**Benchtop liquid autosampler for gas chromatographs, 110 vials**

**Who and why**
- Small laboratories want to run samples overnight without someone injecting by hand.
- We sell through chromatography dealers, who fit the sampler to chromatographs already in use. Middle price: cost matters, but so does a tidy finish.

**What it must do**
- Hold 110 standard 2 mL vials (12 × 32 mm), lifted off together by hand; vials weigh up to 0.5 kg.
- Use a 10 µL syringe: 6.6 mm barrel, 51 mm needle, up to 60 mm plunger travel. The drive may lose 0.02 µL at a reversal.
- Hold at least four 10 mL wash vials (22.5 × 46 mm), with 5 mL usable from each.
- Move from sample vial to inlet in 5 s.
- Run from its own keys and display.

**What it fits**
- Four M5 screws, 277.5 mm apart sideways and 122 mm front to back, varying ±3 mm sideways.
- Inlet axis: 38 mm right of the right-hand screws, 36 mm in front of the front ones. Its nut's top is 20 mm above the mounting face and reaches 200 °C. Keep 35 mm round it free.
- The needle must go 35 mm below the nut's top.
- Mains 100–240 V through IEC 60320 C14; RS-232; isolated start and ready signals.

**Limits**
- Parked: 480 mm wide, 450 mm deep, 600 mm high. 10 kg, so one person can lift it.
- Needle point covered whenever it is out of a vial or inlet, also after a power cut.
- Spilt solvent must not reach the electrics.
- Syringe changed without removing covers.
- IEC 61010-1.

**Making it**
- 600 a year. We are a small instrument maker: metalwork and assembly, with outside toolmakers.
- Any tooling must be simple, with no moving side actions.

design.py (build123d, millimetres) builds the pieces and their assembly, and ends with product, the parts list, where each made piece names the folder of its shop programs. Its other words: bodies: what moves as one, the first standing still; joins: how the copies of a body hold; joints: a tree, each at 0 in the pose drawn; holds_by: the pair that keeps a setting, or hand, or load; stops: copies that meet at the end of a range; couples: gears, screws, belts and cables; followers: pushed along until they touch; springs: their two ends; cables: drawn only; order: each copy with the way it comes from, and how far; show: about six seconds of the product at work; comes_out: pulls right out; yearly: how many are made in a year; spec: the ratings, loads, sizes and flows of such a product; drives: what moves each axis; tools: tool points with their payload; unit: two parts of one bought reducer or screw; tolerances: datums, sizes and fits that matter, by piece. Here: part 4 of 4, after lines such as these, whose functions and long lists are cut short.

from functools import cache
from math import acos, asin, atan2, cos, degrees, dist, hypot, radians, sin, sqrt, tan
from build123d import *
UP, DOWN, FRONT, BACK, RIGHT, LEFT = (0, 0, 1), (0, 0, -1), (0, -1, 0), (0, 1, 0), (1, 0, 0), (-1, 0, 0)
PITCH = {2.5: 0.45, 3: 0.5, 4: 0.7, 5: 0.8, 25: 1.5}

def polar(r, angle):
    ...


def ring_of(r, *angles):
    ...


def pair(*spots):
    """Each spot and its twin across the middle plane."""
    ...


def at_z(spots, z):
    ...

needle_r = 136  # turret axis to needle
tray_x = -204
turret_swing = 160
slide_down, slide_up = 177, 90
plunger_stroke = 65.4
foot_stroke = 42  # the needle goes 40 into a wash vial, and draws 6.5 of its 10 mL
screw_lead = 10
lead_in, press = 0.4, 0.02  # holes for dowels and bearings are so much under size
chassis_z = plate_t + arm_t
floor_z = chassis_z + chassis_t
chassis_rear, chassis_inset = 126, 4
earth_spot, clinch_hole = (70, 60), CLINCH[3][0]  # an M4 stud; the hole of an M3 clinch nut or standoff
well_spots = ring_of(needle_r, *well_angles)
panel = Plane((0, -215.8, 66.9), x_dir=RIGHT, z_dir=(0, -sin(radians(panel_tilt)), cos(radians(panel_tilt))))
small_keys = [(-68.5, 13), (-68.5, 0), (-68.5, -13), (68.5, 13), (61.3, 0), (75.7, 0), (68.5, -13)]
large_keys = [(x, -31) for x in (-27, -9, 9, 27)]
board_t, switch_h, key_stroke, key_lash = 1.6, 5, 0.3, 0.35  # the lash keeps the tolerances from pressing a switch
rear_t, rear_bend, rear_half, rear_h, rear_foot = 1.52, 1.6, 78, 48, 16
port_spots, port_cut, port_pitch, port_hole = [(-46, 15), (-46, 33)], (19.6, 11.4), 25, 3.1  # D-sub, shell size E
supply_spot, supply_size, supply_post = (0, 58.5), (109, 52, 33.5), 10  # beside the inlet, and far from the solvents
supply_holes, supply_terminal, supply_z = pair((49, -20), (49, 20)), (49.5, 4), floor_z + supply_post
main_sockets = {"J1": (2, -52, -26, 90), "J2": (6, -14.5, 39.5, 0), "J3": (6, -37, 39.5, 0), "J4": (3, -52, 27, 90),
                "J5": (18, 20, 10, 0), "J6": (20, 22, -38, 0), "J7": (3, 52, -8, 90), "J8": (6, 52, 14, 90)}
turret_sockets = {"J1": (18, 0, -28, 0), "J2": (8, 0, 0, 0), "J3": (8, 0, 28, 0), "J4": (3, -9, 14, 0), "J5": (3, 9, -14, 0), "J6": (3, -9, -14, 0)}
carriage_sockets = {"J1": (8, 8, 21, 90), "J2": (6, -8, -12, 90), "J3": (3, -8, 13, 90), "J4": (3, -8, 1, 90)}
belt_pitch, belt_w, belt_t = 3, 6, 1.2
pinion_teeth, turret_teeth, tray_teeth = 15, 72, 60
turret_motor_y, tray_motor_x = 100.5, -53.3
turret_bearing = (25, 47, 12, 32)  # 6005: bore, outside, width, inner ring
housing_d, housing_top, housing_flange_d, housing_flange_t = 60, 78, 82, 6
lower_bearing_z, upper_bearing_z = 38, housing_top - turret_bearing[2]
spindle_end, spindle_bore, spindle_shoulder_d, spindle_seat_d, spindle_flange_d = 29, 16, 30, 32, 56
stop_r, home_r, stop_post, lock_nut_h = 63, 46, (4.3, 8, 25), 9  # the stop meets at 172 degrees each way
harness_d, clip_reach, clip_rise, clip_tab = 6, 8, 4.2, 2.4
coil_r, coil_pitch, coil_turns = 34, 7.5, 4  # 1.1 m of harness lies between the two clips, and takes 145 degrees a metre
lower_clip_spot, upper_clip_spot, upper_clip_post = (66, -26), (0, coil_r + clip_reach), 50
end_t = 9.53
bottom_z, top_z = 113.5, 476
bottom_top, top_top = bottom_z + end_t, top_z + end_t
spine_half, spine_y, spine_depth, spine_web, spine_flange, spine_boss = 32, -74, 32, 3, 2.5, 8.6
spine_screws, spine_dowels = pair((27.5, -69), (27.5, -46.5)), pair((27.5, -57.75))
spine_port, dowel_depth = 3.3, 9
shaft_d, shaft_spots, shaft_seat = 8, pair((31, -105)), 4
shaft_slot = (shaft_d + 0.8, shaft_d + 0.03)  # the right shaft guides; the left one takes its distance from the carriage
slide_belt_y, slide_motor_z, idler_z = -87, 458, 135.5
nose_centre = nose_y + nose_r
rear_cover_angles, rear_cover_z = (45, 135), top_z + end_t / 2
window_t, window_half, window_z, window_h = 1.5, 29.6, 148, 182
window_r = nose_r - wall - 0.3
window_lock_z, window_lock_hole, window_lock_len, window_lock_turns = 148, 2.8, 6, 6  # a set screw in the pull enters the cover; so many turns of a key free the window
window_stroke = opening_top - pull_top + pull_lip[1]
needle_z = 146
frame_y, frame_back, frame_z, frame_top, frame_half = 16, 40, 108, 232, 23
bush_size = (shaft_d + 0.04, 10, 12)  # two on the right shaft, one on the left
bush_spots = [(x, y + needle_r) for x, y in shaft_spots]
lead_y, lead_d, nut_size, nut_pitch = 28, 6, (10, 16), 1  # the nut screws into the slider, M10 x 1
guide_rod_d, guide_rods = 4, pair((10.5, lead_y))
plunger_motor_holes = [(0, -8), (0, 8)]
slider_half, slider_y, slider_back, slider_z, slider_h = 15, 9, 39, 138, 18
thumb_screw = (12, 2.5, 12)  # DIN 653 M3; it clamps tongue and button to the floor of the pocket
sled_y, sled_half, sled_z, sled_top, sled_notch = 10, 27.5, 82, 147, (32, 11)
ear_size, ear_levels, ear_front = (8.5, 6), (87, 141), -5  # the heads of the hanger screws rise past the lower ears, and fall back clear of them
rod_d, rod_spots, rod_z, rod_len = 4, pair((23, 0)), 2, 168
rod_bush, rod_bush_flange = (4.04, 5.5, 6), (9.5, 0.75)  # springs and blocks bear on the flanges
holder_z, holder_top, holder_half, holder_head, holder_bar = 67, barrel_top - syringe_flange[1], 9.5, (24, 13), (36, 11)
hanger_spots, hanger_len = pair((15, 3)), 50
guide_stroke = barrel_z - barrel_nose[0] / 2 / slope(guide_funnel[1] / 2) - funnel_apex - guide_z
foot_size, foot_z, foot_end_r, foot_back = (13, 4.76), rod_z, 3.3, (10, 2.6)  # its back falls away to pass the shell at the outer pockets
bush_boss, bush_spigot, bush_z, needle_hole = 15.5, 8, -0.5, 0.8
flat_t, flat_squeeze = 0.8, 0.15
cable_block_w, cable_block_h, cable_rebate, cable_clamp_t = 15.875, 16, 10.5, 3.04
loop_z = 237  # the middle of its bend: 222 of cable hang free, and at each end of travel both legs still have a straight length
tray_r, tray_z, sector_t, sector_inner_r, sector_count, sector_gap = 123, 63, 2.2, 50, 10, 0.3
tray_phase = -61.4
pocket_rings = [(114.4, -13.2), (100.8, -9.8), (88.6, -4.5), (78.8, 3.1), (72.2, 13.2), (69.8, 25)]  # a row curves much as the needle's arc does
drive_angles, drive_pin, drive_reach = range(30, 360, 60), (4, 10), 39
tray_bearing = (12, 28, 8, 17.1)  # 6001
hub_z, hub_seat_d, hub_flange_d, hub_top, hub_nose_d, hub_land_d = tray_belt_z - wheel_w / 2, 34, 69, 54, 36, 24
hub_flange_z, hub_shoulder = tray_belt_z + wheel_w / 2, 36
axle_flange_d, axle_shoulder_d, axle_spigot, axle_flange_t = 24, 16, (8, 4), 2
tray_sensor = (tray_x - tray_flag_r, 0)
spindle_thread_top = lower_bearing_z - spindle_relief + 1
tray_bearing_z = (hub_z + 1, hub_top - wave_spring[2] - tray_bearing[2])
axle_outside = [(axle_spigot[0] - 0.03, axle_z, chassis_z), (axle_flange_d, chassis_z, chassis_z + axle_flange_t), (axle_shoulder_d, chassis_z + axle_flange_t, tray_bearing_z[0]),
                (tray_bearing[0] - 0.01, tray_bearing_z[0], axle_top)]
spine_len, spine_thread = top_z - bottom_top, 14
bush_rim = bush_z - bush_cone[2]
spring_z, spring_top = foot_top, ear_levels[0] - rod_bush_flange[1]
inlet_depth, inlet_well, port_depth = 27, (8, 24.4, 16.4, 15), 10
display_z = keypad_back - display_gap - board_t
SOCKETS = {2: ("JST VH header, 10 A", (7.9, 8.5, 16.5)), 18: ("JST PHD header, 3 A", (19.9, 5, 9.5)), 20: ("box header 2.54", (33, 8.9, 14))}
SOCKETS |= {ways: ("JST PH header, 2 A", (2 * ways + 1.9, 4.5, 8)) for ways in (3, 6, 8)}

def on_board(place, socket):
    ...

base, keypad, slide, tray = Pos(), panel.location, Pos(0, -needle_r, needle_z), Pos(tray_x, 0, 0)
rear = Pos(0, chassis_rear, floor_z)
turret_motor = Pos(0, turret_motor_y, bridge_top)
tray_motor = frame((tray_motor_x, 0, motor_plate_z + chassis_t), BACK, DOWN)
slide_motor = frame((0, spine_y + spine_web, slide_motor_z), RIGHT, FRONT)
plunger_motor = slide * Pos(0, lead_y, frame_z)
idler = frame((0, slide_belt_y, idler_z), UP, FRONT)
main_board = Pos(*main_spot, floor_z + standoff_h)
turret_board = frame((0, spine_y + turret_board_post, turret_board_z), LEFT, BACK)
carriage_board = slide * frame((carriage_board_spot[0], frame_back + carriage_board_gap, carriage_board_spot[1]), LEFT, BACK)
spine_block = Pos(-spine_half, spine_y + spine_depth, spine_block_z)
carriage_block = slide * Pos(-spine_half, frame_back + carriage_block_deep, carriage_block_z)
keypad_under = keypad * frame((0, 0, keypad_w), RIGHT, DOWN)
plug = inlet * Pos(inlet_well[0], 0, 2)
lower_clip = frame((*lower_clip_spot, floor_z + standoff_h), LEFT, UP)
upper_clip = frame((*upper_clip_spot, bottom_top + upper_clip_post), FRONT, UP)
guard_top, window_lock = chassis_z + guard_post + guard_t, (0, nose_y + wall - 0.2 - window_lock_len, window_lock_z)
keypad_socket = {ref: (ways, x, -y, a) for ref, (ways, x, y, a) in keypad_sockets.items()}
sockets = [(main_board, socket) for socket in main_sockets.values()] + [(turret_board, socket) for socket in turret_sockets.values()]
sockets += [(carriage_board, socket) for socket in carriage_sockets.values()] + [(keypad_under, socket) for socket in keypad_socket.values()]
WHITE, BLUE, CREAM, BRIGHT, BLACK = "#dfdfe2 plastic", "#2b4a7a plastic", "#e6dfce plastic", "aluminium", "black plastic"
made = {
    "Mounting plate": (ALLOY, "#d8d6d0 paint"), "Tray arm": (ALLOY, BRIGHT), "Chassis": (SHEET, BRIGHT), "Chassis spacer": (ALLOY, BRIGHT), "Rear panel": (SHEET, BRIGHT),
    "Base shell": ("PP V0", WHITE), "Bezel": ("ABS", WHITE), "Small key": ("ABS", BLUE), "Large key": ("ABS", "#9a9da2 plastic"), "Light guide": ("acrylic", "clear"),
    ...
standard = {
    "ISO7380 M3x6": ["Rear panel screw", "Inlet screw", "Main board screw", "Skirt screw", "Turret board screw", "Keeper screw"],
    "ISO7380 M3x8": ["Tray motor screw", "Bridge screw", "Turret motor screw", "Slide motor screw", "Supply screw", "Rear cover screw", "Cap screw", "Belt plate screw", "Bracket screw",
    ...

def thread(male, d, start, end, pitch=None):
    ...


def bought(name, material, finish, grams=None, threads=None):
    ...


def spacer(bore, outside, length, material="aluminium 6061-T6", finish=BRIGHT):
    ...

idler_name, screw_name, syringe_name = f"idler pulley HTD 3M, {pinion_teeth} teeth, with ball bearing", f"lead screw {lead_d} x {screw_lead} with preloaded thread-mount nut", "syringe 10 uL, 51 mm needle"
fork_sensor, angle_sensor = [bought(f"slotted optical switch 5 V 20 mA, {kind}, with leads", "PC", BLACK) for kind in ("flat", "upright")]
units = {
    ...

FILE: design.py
    "Tray rest": bought("nylon cheese head screw DIN 84 M4 x 16", "PA6", WHITE, threads=[thread(True, 4, (0, 0, 0), (0, 0, -16))]),
    "Plunger lock screw": bought(f"knurled thumb screw DIN 653 M3 x {thumb_screw[2]}", "stainless steel 303", "stainless steel", threads=[thread(True, 3, (0, 0, 0), (0, 0, -thumb_screw[2]))]),
    "Bearing keeper": bought("large washer DIN 9021 M3", "stainless steel 304", "stainless steel"), "Stop post": spacer(*stop_post, "steel C45", "zinc steel"),
    "Felt strip": bought("self-adhesive felt strip 3 x 2, 8 long", "felt", "black felt"),
    "Window switch": bought("magnetic switch 23 x 14 x 6, changeover contact, with leads", "PA6", BLACK),
    "Window magnet": bought("magnet 10 x 8 x 3 in a plastic case, for the window's switch", "PA6", BLACK),
    # The needle is steel and hollow; it is drawn solid, in one with the glass
    "Syringe": bought(syringe_name, "glass", "clear"), "Syringe plunger": bought(syringe_name, "stainless steel 304", "stainless steel"),
    "Wash vial": bought("headspace vial 10 mL, 22.5 x 46", "glass", "clear"), "Plain cap": bought("snap cap 20 mm with septum", "HDPE", "#ece6e6 plastic"),
    "Solvent cap": bought("diffusion cap 20 mm with septum", "HDPE", "#d9bd8c plastic"), "Waste cap": bought("diffusion cap 20 mm with septum, brown", "HDPE", "#8a4a32 plastic"),
    "Tray sensor": angle_sensor, "Turret sensor": angle_sensor, "Slide sensor": fork_sensor, "Plunger sensor": fork_sensor, "Touch sensor": fork_sensor,
    "Power supply": bought("encapsulated power supply 100-240 V to 24 V 3.75 A 90 W, covered screw terminals", "PBT-GF30", BLACK, 280),
    "Mains inlet": bought("mains inlet IEC C14 250 V with two-pole switch and two fuses T 1.6 A, insulated tabs", "PA6", BLACK, 35),
    "Mains plug": bought("cord connector IEC C13 250 V 10 A", "PVC", BLACK), "Earth lug": bought("ring terminal M4, crimped", "copper", "tin"),
    "D-sub port": bought("D-sub connector, 9-way, panel mount, with M3 inserts", "steel DC01", "zinc steel", 7, [thread(False, 3, (x, 0, 0), (x, 0, -4.5)) for x, _ in pair((port_pitch / 2, 0))]),
    "Display": bought("vacuum fluorescent display module 20 x 2, 5 V 0.15 A", "glass", "#101826 plastic", 55), **dict.fromkeys(("Key switch", "Switch stem"), bought("tactile switch 6 x 6 x 5, 12 V 50 mA, with its return spring", "PA6", BLACK)),
    **{f"Socket {ways}-way": bought(f"{kind}, {ways}-way, with its plug", "PA6", BLACK if "box" in kind else WHITE) for ways, (kind, _) in SOCKETS.items()},
}
pieces = {name: {"folder": name.lower().replace(" ", "_"), "material": material, "finish": finish} for name, (material, finish) in made.items()}
pieces |= {name: {"bought": size} for size, names in standard.items() for name in names} | units
pieces["Turret spindle"]["threads"] = [thread(True, 25, (0, 0, spindle_end), (0, 0, spindle_thread_top))]

counts = {
    2: ["Rubber foot", "Rear panel screw", "Inlet screw", "D-sub port", "Front standoff", "Rear standoff", "Keypad screw", "Bracket screw", "Axle washer", "Axle screw",
        "Tray bearing inner ring", "Tray bearing outer ring", "Motor standoff", "Motor plate", "Tray motor screw", "Sensor spacer", "Tray sensor screw", "Grip screw",
        "Turret bearing inner ring", "Turret bearing outer ring", "Turret motor screw", "Turret sensor screw", "Guide shaft", "Shaft screw", "Slide sensor screw",
        "Lower cover screw", "Upper cover screw", "Pull screw", "Window rail", "Felt strip", "Rear cover screw", "Belt block screw", "Belt plate screw", "Carriage board spacer",
        "Carriage board screw", "Plunger sensor screw", "Touch sensor screw", "Holder screw", "Clamp screw", "Plunger motor screw", "Coupling set screw", "Guide rod", "Foot rod",
        "Foot spring", "Rod collar", "Collar set screw", "Regulator block", "Regulator set screw", "Hanger screw", "Hanger nut",
        "Inlet nut", "Bracket nut", "Keypad spacer", "Harness clip", "Harness clip screw", "Harness bush", "Tray rest", "Tray rest nut", "Motor plate nut",
        "Lower rod bush", "Upper rod bush", "Foot set screw", "Sled dowel", "Holder dowel", "Cable clamp", "Cable block screw", "Spine clamp screw", "Carriage clamp screw"],
    3: ["Solvent cap", "Tray pulley screw", "Skirt screw", "Cover dowel", "Slide bush", "Belt cover spacer", "Belt cover screw"],
    4: ["Jack screw", "Main board standoff", "Main board screw", "Shell screw", "Large key", "Light guide", "Display spacer", "Display screw",
        "Housing screw", "Turret pulley screw", "Bridge screw", "Spindle screw", "Spine dowel", "Lower spine screw", "Upper spine screw", "Slide buffer", "Slide motor screw",
        "Turret board standoff", "Turret board screw", "Sled screw", "Supply standoff", "Supply screw", "Motor plate screw"],
    6: ["Chassis spacer", "Chassis screw", "Standoff screw", "Drive pin"], len(well_spots): ["Wash vial"], len(small_keys): ["Small key"], len(small_keys + large_keys): ["Key switch", "Switch stem"], sector_count: ["Tray sector", "Sector screw"],
}


def copies(*names):
    """Every copy of these pieces; a name with its number, or a group, stands for itself."""
    out = []
    for name in names:
        count = next((n for n, listed in counts.items() if name in listed), 1)
        out += [f"{name}-{k + 1}" for k in range(count)] if name in pieces else [name]
    return out


def sockets_on(board):
    ways = [socket[0] for _, socket in sockets]
    return [f"Socket {n}-way-{ways[:k + 1].count(n)}" for k, n in enumerate(ways) if sockets[k][0] is board]


def joined(how, holder, *names):
    return [[copy, f"{holder}-1", how] for copy in copies(*names)]


def each(how, first, second):
    return [[a, b, how] for a, b in zip(first, second)]


def put(way, travel, *names):
    return {"put": copies(*names), "from": list(way), "travel": travel}


def by_path(path, *names):
    return {"put": copies(*names), "path": [list(move) for move in path]}


def group(name, first, *steps):
    return {"group": name, "steps": [{"put": copies(first)}, *steps]}


def one_by_one(way, travel, *names):
    return [put(way, travel, copy) for copy in copies(*names)]


def bearing(name, number, way, travel):
    return put(way, travel, f"{name} bearing outer ring-{number}", f"{name} bearing inner ring-{number}")


def gearmotor_in(axis, way, travel):
    return put(way, travel, f"{axis} motor", f"{axis} motor shaft")


def laid_on(belt):
    """An endless belt is slipped over its wheels while they stand close, and is then tensioned in their slots"""
    return {"put": copies(belt), "in_place": "wound"}


def world(place, *point):
    return [round(v, 3) for v in (place * Pos(*point)).position]


def hinge(name, on, at, axis=UP, **more):
    return {"name": name, "type": "hinge", "on": on, "moves": name, "at": list(at), "axis": list(axis), **more}


def upright_slide(name, on, at, low, high, **more):
    return {"name": name, "type": "slide", "on": on, "moves": name, "at": list(at), "axis": list(UP), "range": [low, high], **more}


OUT, IN = tuple(panel.z_dir), tuple(-panel.z_dir)
vial_caps = ["Solvent cap-1", "Solvent cap-2", "Waste cap-1", "Solvent cap-3", "Plain cap-1"]
key_names = ["set", "method", "sequence", "up", "left", "right", "down", "stop", "start", "exit", "enter"]
keys = {f"{name} key": parts for name, *parts in zip(key_names, copies("Small key", "Large key"), copies("Key switch"), copies("Switch stem"))}
bodies = {
    "base": copies("Mounting plate"),
    "tray": copies("Tray hub", "Tray bearing outer ring", "Drive pin", "Tray pulley", "Tray pulley screw", "Tray dish", "Tray sector", "Sector screw", "Tray collar", "Tray grip", "Grip screw"),
    "turret": copies("Turret spindle", "Turret bearing inner ring", "Lock nut", "Lock nut set screw", "Turret pulley", "Turret pulley screw", "Spindle dowel", "Bottom plate", "Spindle screw", "Stop pin",
                     "Turret sensor", "Turret sensor screw", "Cover dowel", "Spine", "Spine dowel", "Lower spine screw", "Top plate", "Upper spine screw", "Guide shaft", "Shaft screw",
                     "Slide buffer", "Slide motor", "Slide motor screw", "Idler sleeve", "Idler spacer", "Idler screw", "Idler nut", "Slide belt", "Turret board standoff", "Turret board",
                     "Turret board screw", *sockets_on(turret_board), "Slide sensor", "Slide sensor screw", "Front cover", "Trim", "Lower cover screw", "Upper cover screw",
                     "Window rail", "Felt strip", "Window switch", "Rear cover", "Rear cover screw", "Cap standoff", "Cap", "Badge", "Cap screw",
                     "Upper clip standoff", "Harness clip-2", "Harness clip screw-2", "Harness bush", "Spine cable block", "Cable block screw", "Cable clamp-1", "Spine clamp screw"),
    "slide": copies("Carriage", "Slide bush", "Slide home pin", "Belt block", "Belt block screw", "Belt plate", "Belt plate screw", "Carriage board spacer", "Carriage board",
                    "Carriage board screw", *sockets_on(carriage_board), "Plunger sensor", "Plunger sensor screw", "Touch sensor", "Touch sensor screw", "Sled", "Sled screw",
                    "Syringe holder", "Holder screw", "Syringe", "Syringe clamp", "Clamp screw", "Plunger motor", "Plunger motor screw", "Lead bearing outer ring", "Guide rod",
                    "Clamp pad", "Bearing keeper", "Keeper screw", "Lower rod bush", "Upper rod bush", "Sled dowel", "Holder dowel", "Carriage cable block", "Cable clamp-2", "Carriage clamp screw"),
    "plunger": copies("Plunger slider", "Lead nut", "Nut set screw", "Plunger home pin", "Syringe plunger", "Plunger lock", "Plunger lock screw"),
    "foot": copies("Guide foot", "Foot rod", "Needle bush", "Bush set screw", "Foot set screw", "Rod collar", "Collar set screw", "Regulator block", "Regulator set screw", "Touch pin"),
    "middle guide": copies("Middle guide", "Hanger screw", "Hanger nut"),
    "window": copies("Window", "Window pull", "Pull screw", "Window magnet"),
    "window lock": copies("Window lock screw"),
    **{f"{axis.lower()} rotor": copies(f"{axis} motor shaft", f"{axis} pinion", f"{axis} pinion set screw") for axis in ("Turret", "Tray", "Slide")},
    "plunger rotor": copies("Plunger motor shaft", "Coupling", "Coupling set screw", "Lead screw", "Lead bearing inner ring"),
    "idler": copies("Idler"),
    **{name: [key, stem] for name, (key, _, stem) in keys.items()},  # a key only lies on its stem, which stays behind in the lash
}
joins = [
    *joined("glue", "Chassis", "Rubber foot"), *joined("glue", "Tray arm", "Tray arm foot"),
    *joined("press", "Mains inlet", "Mains plug"),  # it is held by its contacts' friction and pulls out by hand
    *joined("press", "Chassis", "Earth stud"), *joined("press", "Rear panel", "Inlet nut"), *joined("press", "Keypad bracket", "Bracket nut"),
    *joined("press", "Turret spindle", "Harness bush"),  # the split bush springs out against its hole
    *joined("press", "Stop post", "Turret buffer"), *joined("glue", "Syringe clamp", "Clamp pad"),
    *joined("solder", "Main board", *sockets_on(main_board)), *joined("solder", "Turret board", *sockets_on(turret_board)),
    *joined("solder", "Carriage board", *sockets_on(carriage_board)), *joined("solder", "Keypad board", "Key switch", *sockets_on(keypad_under)),
    *joined("glue", "Bezel", "Display filter"), *joined("rests", "Base shell", "Wash vial"), *each("snap", vial_caps, copies("Wash vial")),
    *joined("press", "Tray hub", "Tray bearing outer ring", "Drive pin"), *each("rests", len(drive_angles) * copies("Tray dish"), copies("Drive pin")),
    # The inner rings of the turret's bearings are only a push fit; the lock nut holds and sets them
    *joined("press", "Turret housing", "Turret bearing outer ring"), *joined("press", "Turret spindle", "Turret bearing inner ring", "Spindle dowel"),
    *joined("press", "Bridge", "Turret home pin", "Motor plate nut"), *joined("press", "Bottom plate", "Stop pin", "Cover dowel"), *joined("press", "Spine", "Spine dowel", "Turret board standoff"),
    *each("press", copies("Slide buffer"), 2 * copies("Guide shaft")), *joined("glue", "Front cover", "Window rail", "Window switch"), *joined("glue", "Window", "Window magnet"), *each("glue", copies("Felt strip"), copies("Window rail")),
    *joined("glue", "Cap", "Badge"), *joined("press", "Carriage", "Slide bush", "Slide home pin", "Guide rod", "Lead bearing outer ring", "Sled dowel"),
    *joined("press", "Sled", "Lower rod bush", "Upper rod bush", "Holder dowel"),
    *joined("press", "Lead screw", "Lead bearing inner ring"), *joined("press", "Plunger slider", "Plunger home pin"), ["Touch pin-1", "Regulator block-2", "press"],
]
order = [
    {"put": copies("Mounting plate")},
    group("hub", "Tray hub", *[put((*polar(1, a), 0), 10, copy) for a, copy in zip(drive_angles, copies("Drive pin"))],
          put(DOWN, 12, "Tray pulley"), put(DOWN, 20, "Tray pulley screw"), bearing("Tray", 1, DOWN, 15), bearing("Tray", 2, UP, 15)),
    group("arm", "Tray arm", put(DOWN, 10, "Tray arm foot"), put(UP, 10, "Tray axle"), put(DOWN, 10, "Axle washer-1"), put(DOWN, 20, "Axle screw-1"), put(UP, 50, "@hub"),
          put(UP, 10, "Tray bearing spring"), put(UP, 10, "Axle washer-2"), put(UP, 20, "Axle screw-2"), put(UP, 10, "Sensor spacer"), put(UP, 15, "Tray sensor"), put(UP, 25, "Tray sensor screw"),
          put(UP, 10, "Tray rest nut"), put(UP, 20, "Tray rest")),
    group("chassis", "Chassis", put(DOWN, 15, "Earth stud"), put(UP, 10, "Front standoff", "Rear standoff", "Motor standoff"), put(DOWN, 15, "Standoff screw")),
    put(UP, 20, "@arm"), put(UP, 10, "Chassis spacer"), put(UP, 20, "@chassis"), put(UP, 15, "Chassis screw"), put(DOWN, 15, "Rubber foot"),
    group("spindle", "Turret spindle", put(UP, 15, "Spindle dowel"), put(DOWN, 75, "Turret pulley"), put(DOWN, 65, "Turret pulley screw"),
          put(DOWN, 15, "Harness bush-1"), put(UP, 15, "Harness bush-2")),
    group("bridge", "Bridge", put(DOWN, 5, "Motor plate nut"), put(UP, 10, "Turret home pin")),
    # The spindle goes in while the housing is open below, where a tube backs the upper inner ring; a sleeve that bears on both rings then drives the lower bearing home.
    group("turret joint", "Turret housing", bearing("Turret", 2, UP, 15), put(UP, 10, "@bridge"), put(UP, 12, "Bridge screw"),
          put(UP, 10, "Stop post"), put(UP, 12, "Turret buffer"), put(UP, 40, "Stop screw"), put(DOWN, 12, "Stop nut"),
          put(UP, 85, "@spindle"), bearing("Turret", 1, DOWN, 45), put(DOWN, 35, "Lock nut"), put(FRONT, 20, "Lock nut set screw")),
    put(UP, 20, "@turret joint"), put(DOWN, 30, "Housing screw"),
    group("turret drive", "Motor plate-2", gearmotor_in("Turret", DOWN, 25), put(UP, 25, "Turret motor screw"), put(UP, 25, "Turret pinion"), put(RIGHT, 10, "Turret pinion set screw")),
    put(UP, 70, "@turret drive"), laid_on("Turret belt"), put(UP, 15, "Motor plate screw-3", "Motor plate screw-4"),
    group("tray drive", "Motor plate-1", gearmotor_in("Tray", UP, 25), put(DOWN, 25, "Tray motor screw"), put(DOWN, 25, "Tray pinion"), put(BACK, 10, "Tray pinion set screw")),
    put(UP, 30, "@tray drive"), laid_on("Tray belt"), put(UP, 15, "Motor plate screw-1", "Motor plate screw-2"),
    put(UP, 10, "Belt cover spacer"), put(UP, 50, "Belt cover"), put(UP, 20, "Belt cover screw"),
    put(UP, 10, "Earth lug"), put(UP, 12, "Earth nut"), put(UP, 10, "Supply standoff"), by_path([(0, 0, 1), (130, 0, 0)], "Power supply"), put(UP, 40, "Supply screw"),
    put(UP, 10, "Main board standoff"),
    group("main board", "Main board", put(UP, 15, *sockets_on(main_board))), by_path([(0, 0, 28), (0, -40, 0), (0, 0, 60)], "@main board"), put(UP, 20, "Main board screw"),
    put(UP, 10, "Lower clip standoff"), put(UP, 10, "Harness clip-1"), put(UP, 12, "Harness clip screw-1"),
    group("rear panel", "Rear panel", put(FRONT, 10, "Inlet nut"), put(BACK, 35, "Mains inlet"), put(BACK, 12, "Inlet screw"), put(FRONT, 15, "D-sub port"), put(BACK, 15, "Jack screw")),
    put(BACK, 60, "@rear panel"), put(UP, 55, "Rear panel screw"),
    put(UP, 50, "Skirt"), put(UP, 40, "Skirt screw"), put(UP, 110, "Base shell"), put(UP, 25, "Shell screw"),
    group("keypad board", "Keypad board", *[put(OUT, 10, switch, stem) for _, switch, stem in keys.values()], put(IN, 20, *sockets_on(keypad_under))),
    group("bracket", "Keypad bracket", put(UP, 5, "Bracket nut")),
    group("keypad", "Bezel", put(IN, 20, "Small key", "Large key", "Light guide", "Display filter"), put(IN, 20, "@keypad board"), put(IN, 20, "Display spacer"), put(IN, 20, "Display"),
          put(IN, 25, "Display screw"), put(IN, 10, "Keypad spacer"), put(IN, 30, "@bracket"), put(IN, 25, "Keypad screw")),
    put(OUT, 70, "@keypad"), put(DOWN, 15, "Bracket screw"), put(UP, 50, "Wash vial"), put(UP, 15, *vial_caps),
    group("slider", "Plunger slider", put(UP, 15, "Plunger home pin")),
    group("carriage board", "Carriage board", put(BACK, 12, *sockets_on(carriage_board))),
    group("sled", "Sled", put(DOWN, 15, "Lower rod bush"), put(UP, 15, "Upper rod bush"), put(BACK, 15, "Holder dowel")),
    group("foot", "Guide foot", put(DOWN, 15, "Needle bush"), put(FRONT, 8, "Bush set screw")),
    group("clamp", "Syringe clamp", put(BACK, 5, "Clamp pad")),
    group("regulator", "Regulator block-2", put(BACK, 15, "Touch pin")),
    group("carriage", "Carriage", put(DOWN, 20, "Slide bush-1"), put(UP, 15, "Slide bush-2", "Slide bush-3"), put(UP, 12, "Slide home pin"), put(FRONT, 10, "Sled dowel"),
          gearmotor_in("Plunger", DOWN, 25),
          *[by_path([(0, 0, 13), (0, 3 * y, 0)], copy) for (_, y), copy in zip(plunger_motor_holes, copies("Plunger motor screw"))],
          by_path([(0, 0, 8), (0, -25, 0)], "Coupling"), put(FRONT, 45, "@slider"), put(UP, 130, "Guide rod"),
          put(UP, 110, "Lead screw", "Lead nut"), bearing("Lead", 1, UP, 12), put(UP, 5, "Bearing keeper"), put(UP, 10, "Keeper screw"),
          put(FRONT, 30, "Coupling set screw"), put(BACK, 12, "Nut set screw"),
          put(UP, 10, "Plunger sensor"), put(UP, 15, "Plunger sensor screw"), put(FRONT, 15, "Touch sensor"), put(FRONT, 15, "Touch sensor screw"),
          put(BACK, 10, "Carriage board spacer"), put(BACK, 10, "@carriage board"), put(BACK, 25, "Carriage board screw"),
          put(BACK, 15, "Carriage cable block"), put(BACK, 10, "Cable clamp-2"), put(BACK, 25, "Carriage clamp screw"),
          put(FRONT, 30, "@sled"), put(FRONT, 25, "Sled screw"), put(FRONT, 25, "Syringe holder"), put(FRONT, 25, "Holder screw"), put(FRONT, 20, "Syringe", "Syringe plunger"),
          put(FRONT, 10, "@clamp"), put(FRONT, 15, "Clamp screw"), put(FRONT, 20, "Plunger lock"), put(UP, 15, "Plunger lock screw"), put(DOWN, 40, "Middle guide"),
          put(FRONT, 15, "Hanger nut"), put(UP, 165, "Hanger screw"),
          put(FRONT, 15, "Rod collar"), put(FRONT, 15, "Foot spring"), put(DOWN, 175, "Foot rod"), put(DOWN, 15, "@foot"),
          put(FRONT, 10, "Foot set screw"), put(FRONT, 10, "Collar set screw"), put(UP, 90, "Regulator block-1"), put(UP, 90, "@regulator"), put(FRONT, 12, "Regulator set screw"),
          put(BACK, 15, "Belt block"), put(BACK, 30, "Belt block screw")),
    group("turret board", "Turret board", put(BACK, 16, *sockets_on(turret_board))),
    group("door", "Front cover", put(BACK, 20, "Window"), put(FRONT, 10, "Window pull"), put(BACK, 15, "Pull screw"), put(BACK, 15, "Window magnet", "Window switch"), put(BACK, 20, "Felt strip"), put(BACK, 20, "Window rail"),
          put(FRONT, 10, "Window lock screw")),
    group("spine", "Spine", put(FRONT, 15, "Turret board standoff"), put(DOWN, 12, "Spine dowel-1", "Spine dowel-2"), put(UP, 12, "Spine dowel-3", "Spine dowel-4")),
    group("turret", "Bottom plate", put(DOWN, 15, "Stop pin"), put(UP, 20, "Cover dowel"), put(DOWN, 15, "Turret sensor"), put(DOWN, 20, "Turret sensor screw"),
          put(UP, 15, "@spine"), put(DOWN, 25, "Lower spine screw"),
          gearmotor_in("Slide", BACK, 50), put(FRONT, 20, "Slide motor screw"),
          put(FRONT, 12, "Idler spacer"), put(FRONT, 12, "Idler", "Idler sleeve"), put(FRONT, 35, "Idler screw"), put(BACK, 35, "Idler nut"),
          put(BACK, 30, "@turret board"), put(BACK, 30, "Turret board screw"),
          put(UP, 10, "Upper clip standoff"), put(UP, 10, "Harness clip-2"), put(UP, 12, "Harness clip screw-2"),
          put(LEFT, 10, "Spine cable block"), put(LEFT, 30, "Cable block screw"), put(BACK, 10, "Cable clamp-1"), put(BACK, 12, "Spine clamp screw"),
          put(UP, 15, "Guide shaft"), put(DOWN, 20, "Shaft screw-2"), put(UP, 370, "Slide buffer-1", "Slide buffer-2"), put(UP, 345, "@carriage"),
          put(DOWN, 20, "Shaft screw-1"),  # tightened with the carriage at the bottom
          put(FRONT, 20, "Slide pinion"), put(RIGHT, 30, "Slide pinion set screw"), laid_on("Slide belt"),
          by_path([(-2, 0, 0), (0, 0, -90), (-60, 0, 0)], "Belt plate"), put(LEFT, 60, "Belt plate screw"), put(UP, 25, "Slide buffer-3", "Slide buffer-4"),
          put(UP, 15, "Top plate"), put(UP, 20, "Upper spine screw"), put(UP, 10, "Slide sensor"), put(UP, 15, "Slide sensor screw"), put(UP, 10, "Cap standoff"),
          put(FRONT, 120, "@door"), put(UP, 20, "Upper cover screw"), put(DOWN, 25, "Trim"), put(DOWN, 15, "Lower cover screw")),
    put(UP, 30, "@turret"), put(UP, 380, "Spindle screw"), put(UP, 380, "Rear cover"),
    *[put((*polar(1, a), 0), 12, copy) for a, copy in zip(rear_cover_angles, copies("Rear cover screw"))],
    group("cap", "Cap", put(FRONT, 5, "Badge")), put(UP, 60, "@cap"), put(UP, 12, "Cap screw"),
    group("tray", "Tray dish", *one_by_one(UP, 30, "Tray sector"), put(DOWN, 20, "Sector screw"), put(UP, 10, "Tray collar"), put(UP, 20, "Tray grip"), put(DOWN, 40, "Grip screw")),
    put(UP, 90, "@tray"), put(BACK, 25, "Mains plug"),
]

# The needle meets a ring of pockets where the two circles cross.
pick_r, pick_angle = pocket_rings[2]
pick_turret = degrees(acos((needle_r**2 + tray_x**2 - pick_r**2) / (-2 * needle_r * tray_x))) - 90
pick_spot = polar(needle_r, pick_turret - 90)
pick_tray = degrees(atan2(pick_spot[1], pick_spot[0] - tray_x)) - (tray_phase + pick_angle + 3 * 360 / sector_count)
touch_down, dip, draw, inlet_angle, inject = tray_z - needle_z - bush_rim, 19, 54, 90, -125
show = [({"turret": pick_turret, "tray": pick_tray}, 1.1), ({"slide": touch_down}, 0.4), ({"slide": touch_down - dip, "foot": dip}, 0.2), ({"plunger": draw}, 0.6),
        ({"slide": touch_down, "foot": 0}, 0.2), ({"slide": 0}, 0.4), ({"turret": inlet_angle, "tray": 0}, 1.4), ({"slide": inject}, 0.5), ({"plunger": 0}, 0.5),
        ({"slide": 0}, 0.5), ({"turret": 0}, 0.8)]


def cable(d, cores, finish, *runs):
    """Each run is a body and the points that ride on it."""
    points = [(body, Vector(*p)) for body, *listed in runs for p in listed]
    ways = [(points[min(k + 1, len(points) - 1)][1] - p).normalized() + (p - points[max(k - 1, 0)][1]).normalized() if 0 < k < len(points) - 1
            else points[1][1] - p if k == 0 else p - points[k - 1][1] for k, (_, p) in enumerate(points)]
    return {"d": d, "finish": finish, "cores": cores, "through": [[body, [round(v, 2) for v in p], [round(v, 3) for v in way.normalized()]] for (body, p), way in zip(points, ways)]}


def out_of(board, socket, straight=3, aside=0):
    """Two points that lead straight out of a socket's plug; reverse them to lead into it."""
    return [world(on_board(board, socket), aside, 0, SOCKETS[socket[0]][1][2] + more) for more in (0, straight)]


def into(*where):
    return out_of(*where)[::-1]


def carried(place, *points):
    return [world(place, *p) for p in points]


def through_clip(place):
    return carried(place, *[(clip_reach, y, clip_rise) for y in (8, 5, -5, -8)])


def coil():
    """The harness is formed to a coil here, which winds and unwinds with the turret. It ends at the upper clip."""
    top = bottom_top + upper_clip_post + clip_rise
    return [(*polar(coil_r, 90 - a), top - coil_pitch * a / 360) for a in range(round(360 * coil_turns), 0, -45)]


def through_clamp(place):
    """Down through a clamp of the flat cable."""
    h = cable_block_h / 2
    return carried(place, *[(cable_rebate / 2 - cable_block_w, (flat_squeeze - flat_t) / 2, z) for z in (h + 3, h, -h, -h - 3)])


def hanging_loop():
    """The flat cable's bend, from the spine's leg to the carriage's."""
    (x, rear_y, _), (_, front_y, _) = [through_clamp(place)[0] for place in (spine_block, carriage_block)]
    r = (rear_y - front_y) / 2
    return [(x, front_y + r + y, loop_z + z) for y, z in [(r, 3), *ring_of(r, *range(0, -181, -30)), (-r, 3)]]


def terminal(side, end):
    """Down into a screw terminal of the supply."""
    return [(side * supply_terminal[0], supply_spot[1] + end * supply_terminal[1], supply_z + z) for z in (18, 9)]


GREY = "grey plastic"
inlet_back, port_leads = chassis_rear - inlet_depth, [-rear_t - port_depth - more for more in (5, 0)]

# Mains, 100 to 240 V, 1.2 A at most: cord, inlet with two-pole switch and two fuses, two short double-insulated wires, supply. The earth wire has its own stud in the chassis.
# 24 V, 3.75 A: supply to main board J1; its 0 V is earthed at one of the board's standoffs. The four current limits add to 3.35 A, the brake takes 0.2 A and the logic 0.15 A.
# A P-channel switch with a soft start makes the motor rail; the STOP key opens it through a latch, and the controller must start it anew.
# The window's switch opens a second one, which feeds the brake and every bridge but U6. It closes again only if both contacts of the window's switch have changed over.
# 5 V, 1 A: converter on the main board, for the controller, the encoders, the sensors, the lamps and the display.
# Turret motor, limited to 0.94 A, and its encoder: bridge U3, resettable fuse, J2.  Tray motor, limited to its rated 0.43 A, and its encoder: bridge U4, J3.  Tray sensor: J4.
# Slide motor, limited to 1.4 A, its encoder and its brake: bridge U5, resettable fuse, relay K1, J5, harness through the spindle, turret board J1 and J3. Without the rail K1 shorts the motor.
# Plunger motor, limited to 0.58 A, and its encoder: bridge U6, resettable fuse, J5, harness, turret board J2, flat cable, carriage board J1 and J2.
# The harness has four motor cores of 0.34 mm2 and fourteen of 0.08 mm2, two of them for the brake and two for the window's switch, which is plugged into turret board J6.  Turret and slide home sensors: turret board J4 and J5.  Plunger home and touch sensors: carriage board J3 and J4.
# Keys, STOP, lamps and display: J6, ribbon, keypad board J1 and J2. The ribbon is plugged into J6 before the shell goes on; it lies in folds under and before the wells,
# and reaches 130 out of the shell's opening, where the keypad is plugged on.  RS-232: J7.  There is no fan.
# Analyser: J8, three isolated pairs. Start and end are contacts for 30 V and 100 mA, which are open without power; ready is an optocoupler's input for 5 to 24 V, either way round.
# The 24 V leads sag beside the tray's motor, so that what drips on them falls off there.
cables = [
    cable(6.5, 3, "black rubber", ("base", *carried(plug, (0, 0, 48), (0, 0, 54)), (30, 208, 46), (38, 231, 54), (58, 236, 57), (80, 223, 57), (117, 195, 54), (169, 161, 50),
                                   (221, 116, 51), (262, 72, 50), (305, 18, 45), (360, -60, 20), (410, -130, 3.3))),
    cable(2.8, 1, "brown plastic", ("base", (49.5, inlet_back, 45), (49.5, 93, 45), (49.5, 82, 50), (49.5, 72, 55), (49.5, 64.5, 51), *terminal(1, 1))),
    cable(2.8, 1, "blue plastic", ("base", (53.5, inlet_back, 45), (53.5, 93, 45), (53.5, 80, 53), (52.5, 67, 59), (50.3, 57, 53), *terminal(1, -1))),
    cable(2.2, 1, "green plastic", ("base", (58, inlet_back, 32), (58, 97, 32), (61, 91, 28), (68, 84, 19.5), *[(earth_spot[0], earth_spot[1] + y, floor_z + 2) for y in (18, 14)])),
    cable(1.8, 1, "red plastic", ("base", *terminal(-1, -1)[::-1], (-52, 51, 51), (-63, 33, 50), (-70.5, 0, 42), (-66, -34, 50), (-56, -75, 52), (-53, -107, 53), (-52, -115, 50),
                               *into(main_board, main_sockets["J1"], 2, -2))),
    cable(1.8, 1, BLACK, ("base", *terminal(-1, 1)[::-1], (-53, 58, 52), (-65.5, 33, 49), (-73, 0, 41), (-68, -34, 48), (-57, -75, 49.5), (-53, -100, 50.5), (-52, -109.5, 49),
                       *into(main_board, main_sockets["J1"], 2, 2))),
    cable(3, 6, GREY, ("base", (-12.6, turret_motor_y, 29), (-16, turret_motor_y, 29), (-26, 98, 35), (-30, 93, 53), (-31, 82, 63), (-34, 35, 63), (-35.2, 0, 62), (-28, -30, 57), (-17, -46, 48),
                    *into(main_board, main_sockets["J2"]))),
    cable(3, 6, GREY, ("base", (tray_motor_x, -12.6, 87), (tray_motor_x, -16, 87), (-50, -30, 78), (-42, -42, 60), *into(main_board, main_sockets["J3"], 8))),
    cable(1.2, 3, GREY, ("base", (tray_sensor[0], -3, 22.7), (tray_sensor[0], -6, 22.7), (-248, -18, 16), (-228, -29, 13.6), (tray_x, -32, 13.6), (-130, -26, 13.6), (-97, -19, 15),
                      (-82, -17, 20.5), (-71, -22, 25), (-68, -42, 37), (-57, -58, 42), *into(main_board, main_sockets["J4"]))),
    cable(harness_d, 18, BLACK, ("base", *out_of(main_board, main_sockets["J5"], 7), (24, -76.5, 55), (39, -67, 64), (54, -58, 56), (58, -53.5, 44), (58, -46.5, 32.8), *through_clip(lower_clip),
                              (53, -5, 26.5), (42, 2, 23.5), (17, 2, 20), (5, 0, 25), (-2, 0, 36), (0, 0, 70)),
          ("turret", (0, 0, 105), (-1, -3, 117), (3, -9, 129), (14, -14, 138), (28, -8, 142.5), (33, 8, 145), (24, 24, 146.3), *coil(), *through_clip(upper_clip),
           (-27, 28, 181), (-36, 11, 193), (-16, -15, 211), (-4, -28, 212), *into(turret_board, turret_sockets["J1"], 13))),
    cable(1.2, 20, GREY, ("base", *out_of(main_board, main_sockets["J6"], 2), (22, -132, 46), (21, -138, 42), (19, -140, 28), (18, -147, 20), (14, -180, 20), (13, -186, 26), (12, -180, 32),
                       (9, -158, 32), (8, -152, 38), (7, -158, 44), (5, -176, 44), (4, -182, 50), (3, -176, 56), (1, -168, 58), (0, -167, 65), *into(keypad_under, keypad_socket["J1"], 6))),
    cable(2.5, 6, GREY, ("base", *out_of(keypad_under, keypad_socket["J2"]), *carried(keypad, (-61, -19, -33), (-55, -5, -41), (-42, 9, -40), (-36, 13, display_z - 9), (-36, 13, display_z - 6)))),
    cable(3, 3, GREY, ("base", *out_of(main_board, main_sockets["J7"]), (47, -96, 47), (20, -90, 56), (-10, -66, 63), (-28, -38, 66), (-35.2, 0, 66), (-39, 45, 66), (-47, 76, 56), (-47, 91, 36),
                    *carried(rear, *[(port_spots[0][0], y, port_spots[0][1]) for y in port_leads]))),
    cable(3, 6, GREY, ("base", *out_of(main_board, main_sockets["J8"]), (49, -73, 45), (37, -64, 51), (10, -53, 61), (-24, -36, 70), (-35.2, 0, 70), (-39, 45, 70), (-45, 82, 64), (-46, 99, 51),
                    *carried(rear, *[(port_spots[1][0], y, port_spots[1][1]) for y in port_leads]))),
    cable(3, 8, GREY, ("turret", (0, 46, slide_motor_z - 15.6), (0, 46, 432), (0, -10, 330), (0, -33, 278), *into(turret_board, turret_sockets["J3"], 5))),
    cable(2, 3, GREY, ("turret", (3, home_r, 111.5), (8, home_r, 111.5), (27, 39, 110.5), (42, 20, 110), (49, 5, 118), (46, -5, 145), (36, -20, 195), (15, -34, 245),
                    *into(turret_board, turret_sockets["J4"], 5))),
    cable(2, 3, GREY, ("turret", (20, -86, 488.5), (20, -80, 488.5), (20, -55, 492), (21, -30, 490), (22, -18, 476), (22, -18, 430), (5, -26, 270), (-8, -38, 231),
                    *into(turret_board, turret_sockets["J5"], 5))),
    cable(1.2, 3, GREY, ("turret", (6.88, -157.3, 126), (10, -157.2, 126), (22, -155.5, 126), (30, -149, 126), (36.5, -130, 126), (45, -105, 126), (48, -88, 127), (47, -62, 132),
                         (43, -42, 150), (30, -32, 200), (11, -38, 222), *into(turret_board, turret_sockets["J6"], 5))),
    cable(flat_t, 8, WHITE, ("turret", *out_of(turret_board, turret_sockets["J2"]), (-8, -37, 243), (-30, -29, 262), (-41, -26, 295), (-42.6, -26, 314), (-42.6, -34, 322),
                             *through_clamp(spine_block), *hanging_loop()),
          ("slide", *through_clamp(carriage_block)[::-1], *carried(slide, (-42, 53, 212), (-38.5, 58.5, 216)), *into(carriage_board, carriage_sockets["J1"], 2))),
    cable(1.2, 6, GREY, ("slide", *carried(slide, (-10.6, lead_y, 54), (-13, lead_y, 54), (-17, 31, 66), (-18, 40, 100), (-18, 43, 120), (-18, 43, 152), (-19, 54, 165), (-19, 58.5, 179)),
                      *into(carriage_board, carriage_sockets["J2"], 2))),
    cable(1.2, 3, GREY, ("slide", *carried(slide, (-17.7, 21, 235), (-19, 21, 235), (-22.5, 27, 235), (-22.5, 40, 235), (-21, 53, 229), (-19, 58.5, 214)), *into(carriage_board, carriage_sockets["J3"], 2))),
    cable(1.2, 3, GREY, ("slide", *carried(slide, (29.7, 13, 168.5), (33, 13, 168.5), (40, 15, 171), (41, 24, 174), (41, 34, 176), (39.8, 40.8, 176), (33, 42, 176), (-5, 42, 176), (-11, 46, 180), (-12, 55, 188),
                                        (-17, 58.5, 194)), *into(carriage_board, carriage_sockets["J4"], 2))),
]


def held(*places):
    """General tolerances, and the bores whose places are held closer: each is (points on their axes, diameter, zone)."""
    return {"general": "ISO 2768-mK", "features": [{"at": list(at), "d": d, "position": zone} for points, d, zone in places for at in points]}


def bearing_seats(flange_d, face_z, d, seats):
    """A turned piece that is located by its flange's face. Each seat is (z, size); a second one runs true to the first, and square to that face."""
    first, *others = [{"at": [0, d / 2, z], "size": size, "ra": 0.8} for z, size in seats]
    return held() | {"datums": [[0, flange_d / 2 - 3, face_z], first["at"]], "features": [first, *[seat | {"position": 0.03} for seat in others]]}


turret_seats = [z + turret_bearing[2] / 2 for z in (upper_bearing_z, lower_bearing_z)]
tray_seats = [z + tray_bearing[2] / 2 for z in tray_bearing_z[::-1]]
spine_pins = [[*spot, z] for z in (dowel_depth / 2, spine_len - dowel_depth / 2) for spot in spine_dowels]
spine_ends = [[0, spine_y + spine_web / 2, z] for z in (0, spine_len)]
tolerances = {
    # The outer rings are pressed into 47 N7 and 28 N7. The inner rings, on which the load stands still, are pushed on: 25 js6, 25 h6 under the nut, and 12 g6.
    "Turret housing": bearing_seats(housing_flange_d, floor_z, turret_bearing[1] - press, [(z, [-0.013, 0.012]) for z in turret_seats]),
    "Turret spindle": bearing_seats(spindle_flange_d, bottom_z, turret_bearing[0], zip(turret_seats, ("js6", "h6"))),
    "Tray hub": bearing_seats(hub_flange_d, hub_flange_z, tray_bearing[1] - press, [(z, [-0.008, 0.013]) for z in tray_seats]),
    "Tray axle": bearing_seats(axle_flange_d, chassis_z, axle_outside[-1][0], [(tray_seats[0], [-0.007, 0.004])]),
    "Spine": held() | {"datums": [spine_ends[0], *spine_pins[:2]],
                       "features": [{"at": spine_ends[1], "place": 0.05}, *[{"at": at, "d": 4 - press, "size": "H7", "position": 0.1} for at in spine_pins]]},
    "Bottom plate": held((at_z(shaft_spots[1:], end_t - 2), shaft_d + press, 0.1)),
    "Top plate": held((at_z(shaft_spots[1:], end_t / 2), shaft_slot[1], 0.1)),
    "Carriage": held((at_z(bush_spots, frame_top - 6), bush_size[1], 0.1), (at_z(guide_rods, frame_top - 4), guide_rod_d + 0.03, 0.04)),
    "Sled": held((at_z(rod_spots, ear_levels[0] + 4), rod_bush[1], 0.04)),
    "Guide foot": held((at_z(rod_spots, foot_size[1] / 2), rod_d + 0.03, 0.06), ([(0, 0, foot_size[1] / 2)], bush_spigot, 0.1)),
}

product = {
    "name": "Rotating-turret liquid autosampler robot for gas chromatography, 110 vials",
    "yearly": 600,
    "pieces": pieces,
    "bodies": bodies,
    "joins": joins,

    "joints": [
        hinge("turret", "base", (0, 0, housing_top), range=[-turret_swing, turret_swing]),
        hinge("tray", "base", (tray_x, 0, hub_top)),
        upright_slide("slide", "turret", world(slide, *bush_spots[0], frame_top), -slide_down, slide_up, after={"turret": inlet_angle}),
        upright_slide("plunger", "slide", world(slide, *guide_rods[0], slider_z), 0, plunger_stroke),
        upright_slide("foot", "slide", world(slide, *rod_spots[0], sled_top), 0, foot_stroke),
        upright_slide("middle guide", "slide", world(slide, *hanger_spots[0], holder_z), 0, guide_stroke),
        upright_slide("window", "turret", (0, nose_centre - window_r, window_z), 0, window_stroke, holds_by=["Felt strip-1", "Window-1"], after={"window lock": 360 * window_lock_turns}),
        {"name": "window lock", "type": "screw", "on": "window", "moves": "window lock", "at": list(window_lock), "axis": list(FRONT), "pitch": PITCH[2.5],
         "range": [0, 360 * round((window_lock_len + 1.5) / PITCH[2.5])], "comes_out": True},
        hinge("turret rotor", "base", world(turret_motor, 0, 0, 0)),
        hinge("tray rotor", "base", world(tray_motor, 0, 0, 0)),
        hinge("slide rotor", "turret", world(slide_motor, 0, 0, 0), FRONT),
        hinge("idler", "turret", world(idler, 0, 0, 0), FRONT),
        hinge("plunger rotor", "slide", world(plunger_motor, 0, 0, 0)),
        *[{"name": name, "type": "slide", "on": "base", "moves": name, "at": world(keypad, *spot, 0), "axis": list(IN), "range": [-key_lash, key_stroke], "holds_by": [switch, stem]}
          for (name, (_, switch, stem)), spot in zip(keys.items(), small_keys + large_keys)],
    ],
    "stops": [
        {"joint": "slide", "at": -slide_down, "between": ["Carriage-1", "Slide buffer-1"]}, {"joint": "slide", "at": slide_up, "between": ["Carriage-1", "Slide buffer-3"]},
        {"joint": "foot", "at": 0, "between": ["Regulator block-2", "Upper rod bush-2"]}, {"joint": "foot", "at": foot_stroke, "between": ["Rod collar-2", "Sled-1"]},
        {"joint": "middle guide", "at": 0, "between": ["Hanger screw-1", "Syringe holder-1"]}, {"joint": "middle guide", "at": guide_stroke, "between": ["Middle guide-1", "Syringe-1"]},
        {"joint": "window", "at": 0, "between": ["Window pull-1", "Front cover-1"]}, {"joint": "window", "at": window_stroke, "between": ["Window pull-1", "Front cover-1"]},
        *[{"joint": name, "at": at, "between": met} for name, (key, switch, stem) in keys.items() for at, met in ((-key_lash, [key, "Bezel-1"]), (key_stroke, [stem, switch]))],
    ],
    "couples": [
        {"follows": "turret rotor", "drive": "turret", "between": ["Turret pinion-1", "Turret pulley-1"], "belt": "Turret belt-1"},
        {"follows": "tray rotor", "drive": "tray", "between": ["Tray pinion-1", "Tray pulley-1"], "belt": "Tray belt-1"},
        # The block is clamped to the belt's straight run: 45 mm a turn of the pinion.
        {"follows": "slide rotor", "drive": "slide", "ratio": 360 / (pinion_teeth * belt_pitch), "between": ["Slide pinion-1", "Belt block-1"], "belt": "Slide belt-1"},
        {"follows": "idler", "drive": "slide rotor", "between": ["Idler-1", "Slide pinion-1"], "belt": "Slide belt-1"},
        {"follows": "plunger rotor", "drive": "plunger", "ratio": -360 / screw_lead, "between": ["Lead screw-1", "Lead nut-1"], "unit": True},
    ],
    "followers": [{"joint": "middle guide", "between": ["Middle guide-1", "Guide foot-1"], "toward": -1}],
    "springs": [{"copy": copy, "from": ["foot", world(slide, *spot, spring_z)], "to": ["slide", world(slide, *spot, spring_top)]} for copy, spot in zip(copies("Foot spring"), rod_spots)],
    "drives": [
        {"joint": "turret", "by": ["Turret motor-1", "Turret motor shaft-1"], "rated": 1.1, "peak": 2.5, "speed": 120, "brake": False},
        {"joint": "tray", "by": ["Tray motor-1", "Tray motor shaft-1"], "rated": 0.4, "peak": 0.9, "speed": 60, "brake": False},
        # The slide weighs 7 N, and without power its brake holds 78 N. While the brake is released by hand, the shorted motor lets the slide sink at 15 mm a second at most
        {"joint": "slide", "by": ["Slide motor-1", "Slide motor shaft-1"], "rated": 40, "peak": 68, "speed": 300, "brake": True},
        {"joint": "plunger", "by": ["Plunger motor-1", "Plunger motor shaft-1"], "rated": 15, "peak": 30, "speed": 120, "brake": False},
    ],
    "tools": [{"on": "Syringe-1", "at": world(slide, 0, 0, 0), "payload_kg": 0.01}, {"on": "Tray dish-1", "at": [tray_x, 0, tray_z], "payload_kg": 0.5}],
    "cables": cables,
    "order": order,
    "show": [{"move": {joint: round(value, 2) for joint, value in move.items()}, "seconds": seconds} for move, seconds in show],
    "tolerances": tolerances,
    "spec": {"grams": 8000, "volts": 230, "watts": 60},
}
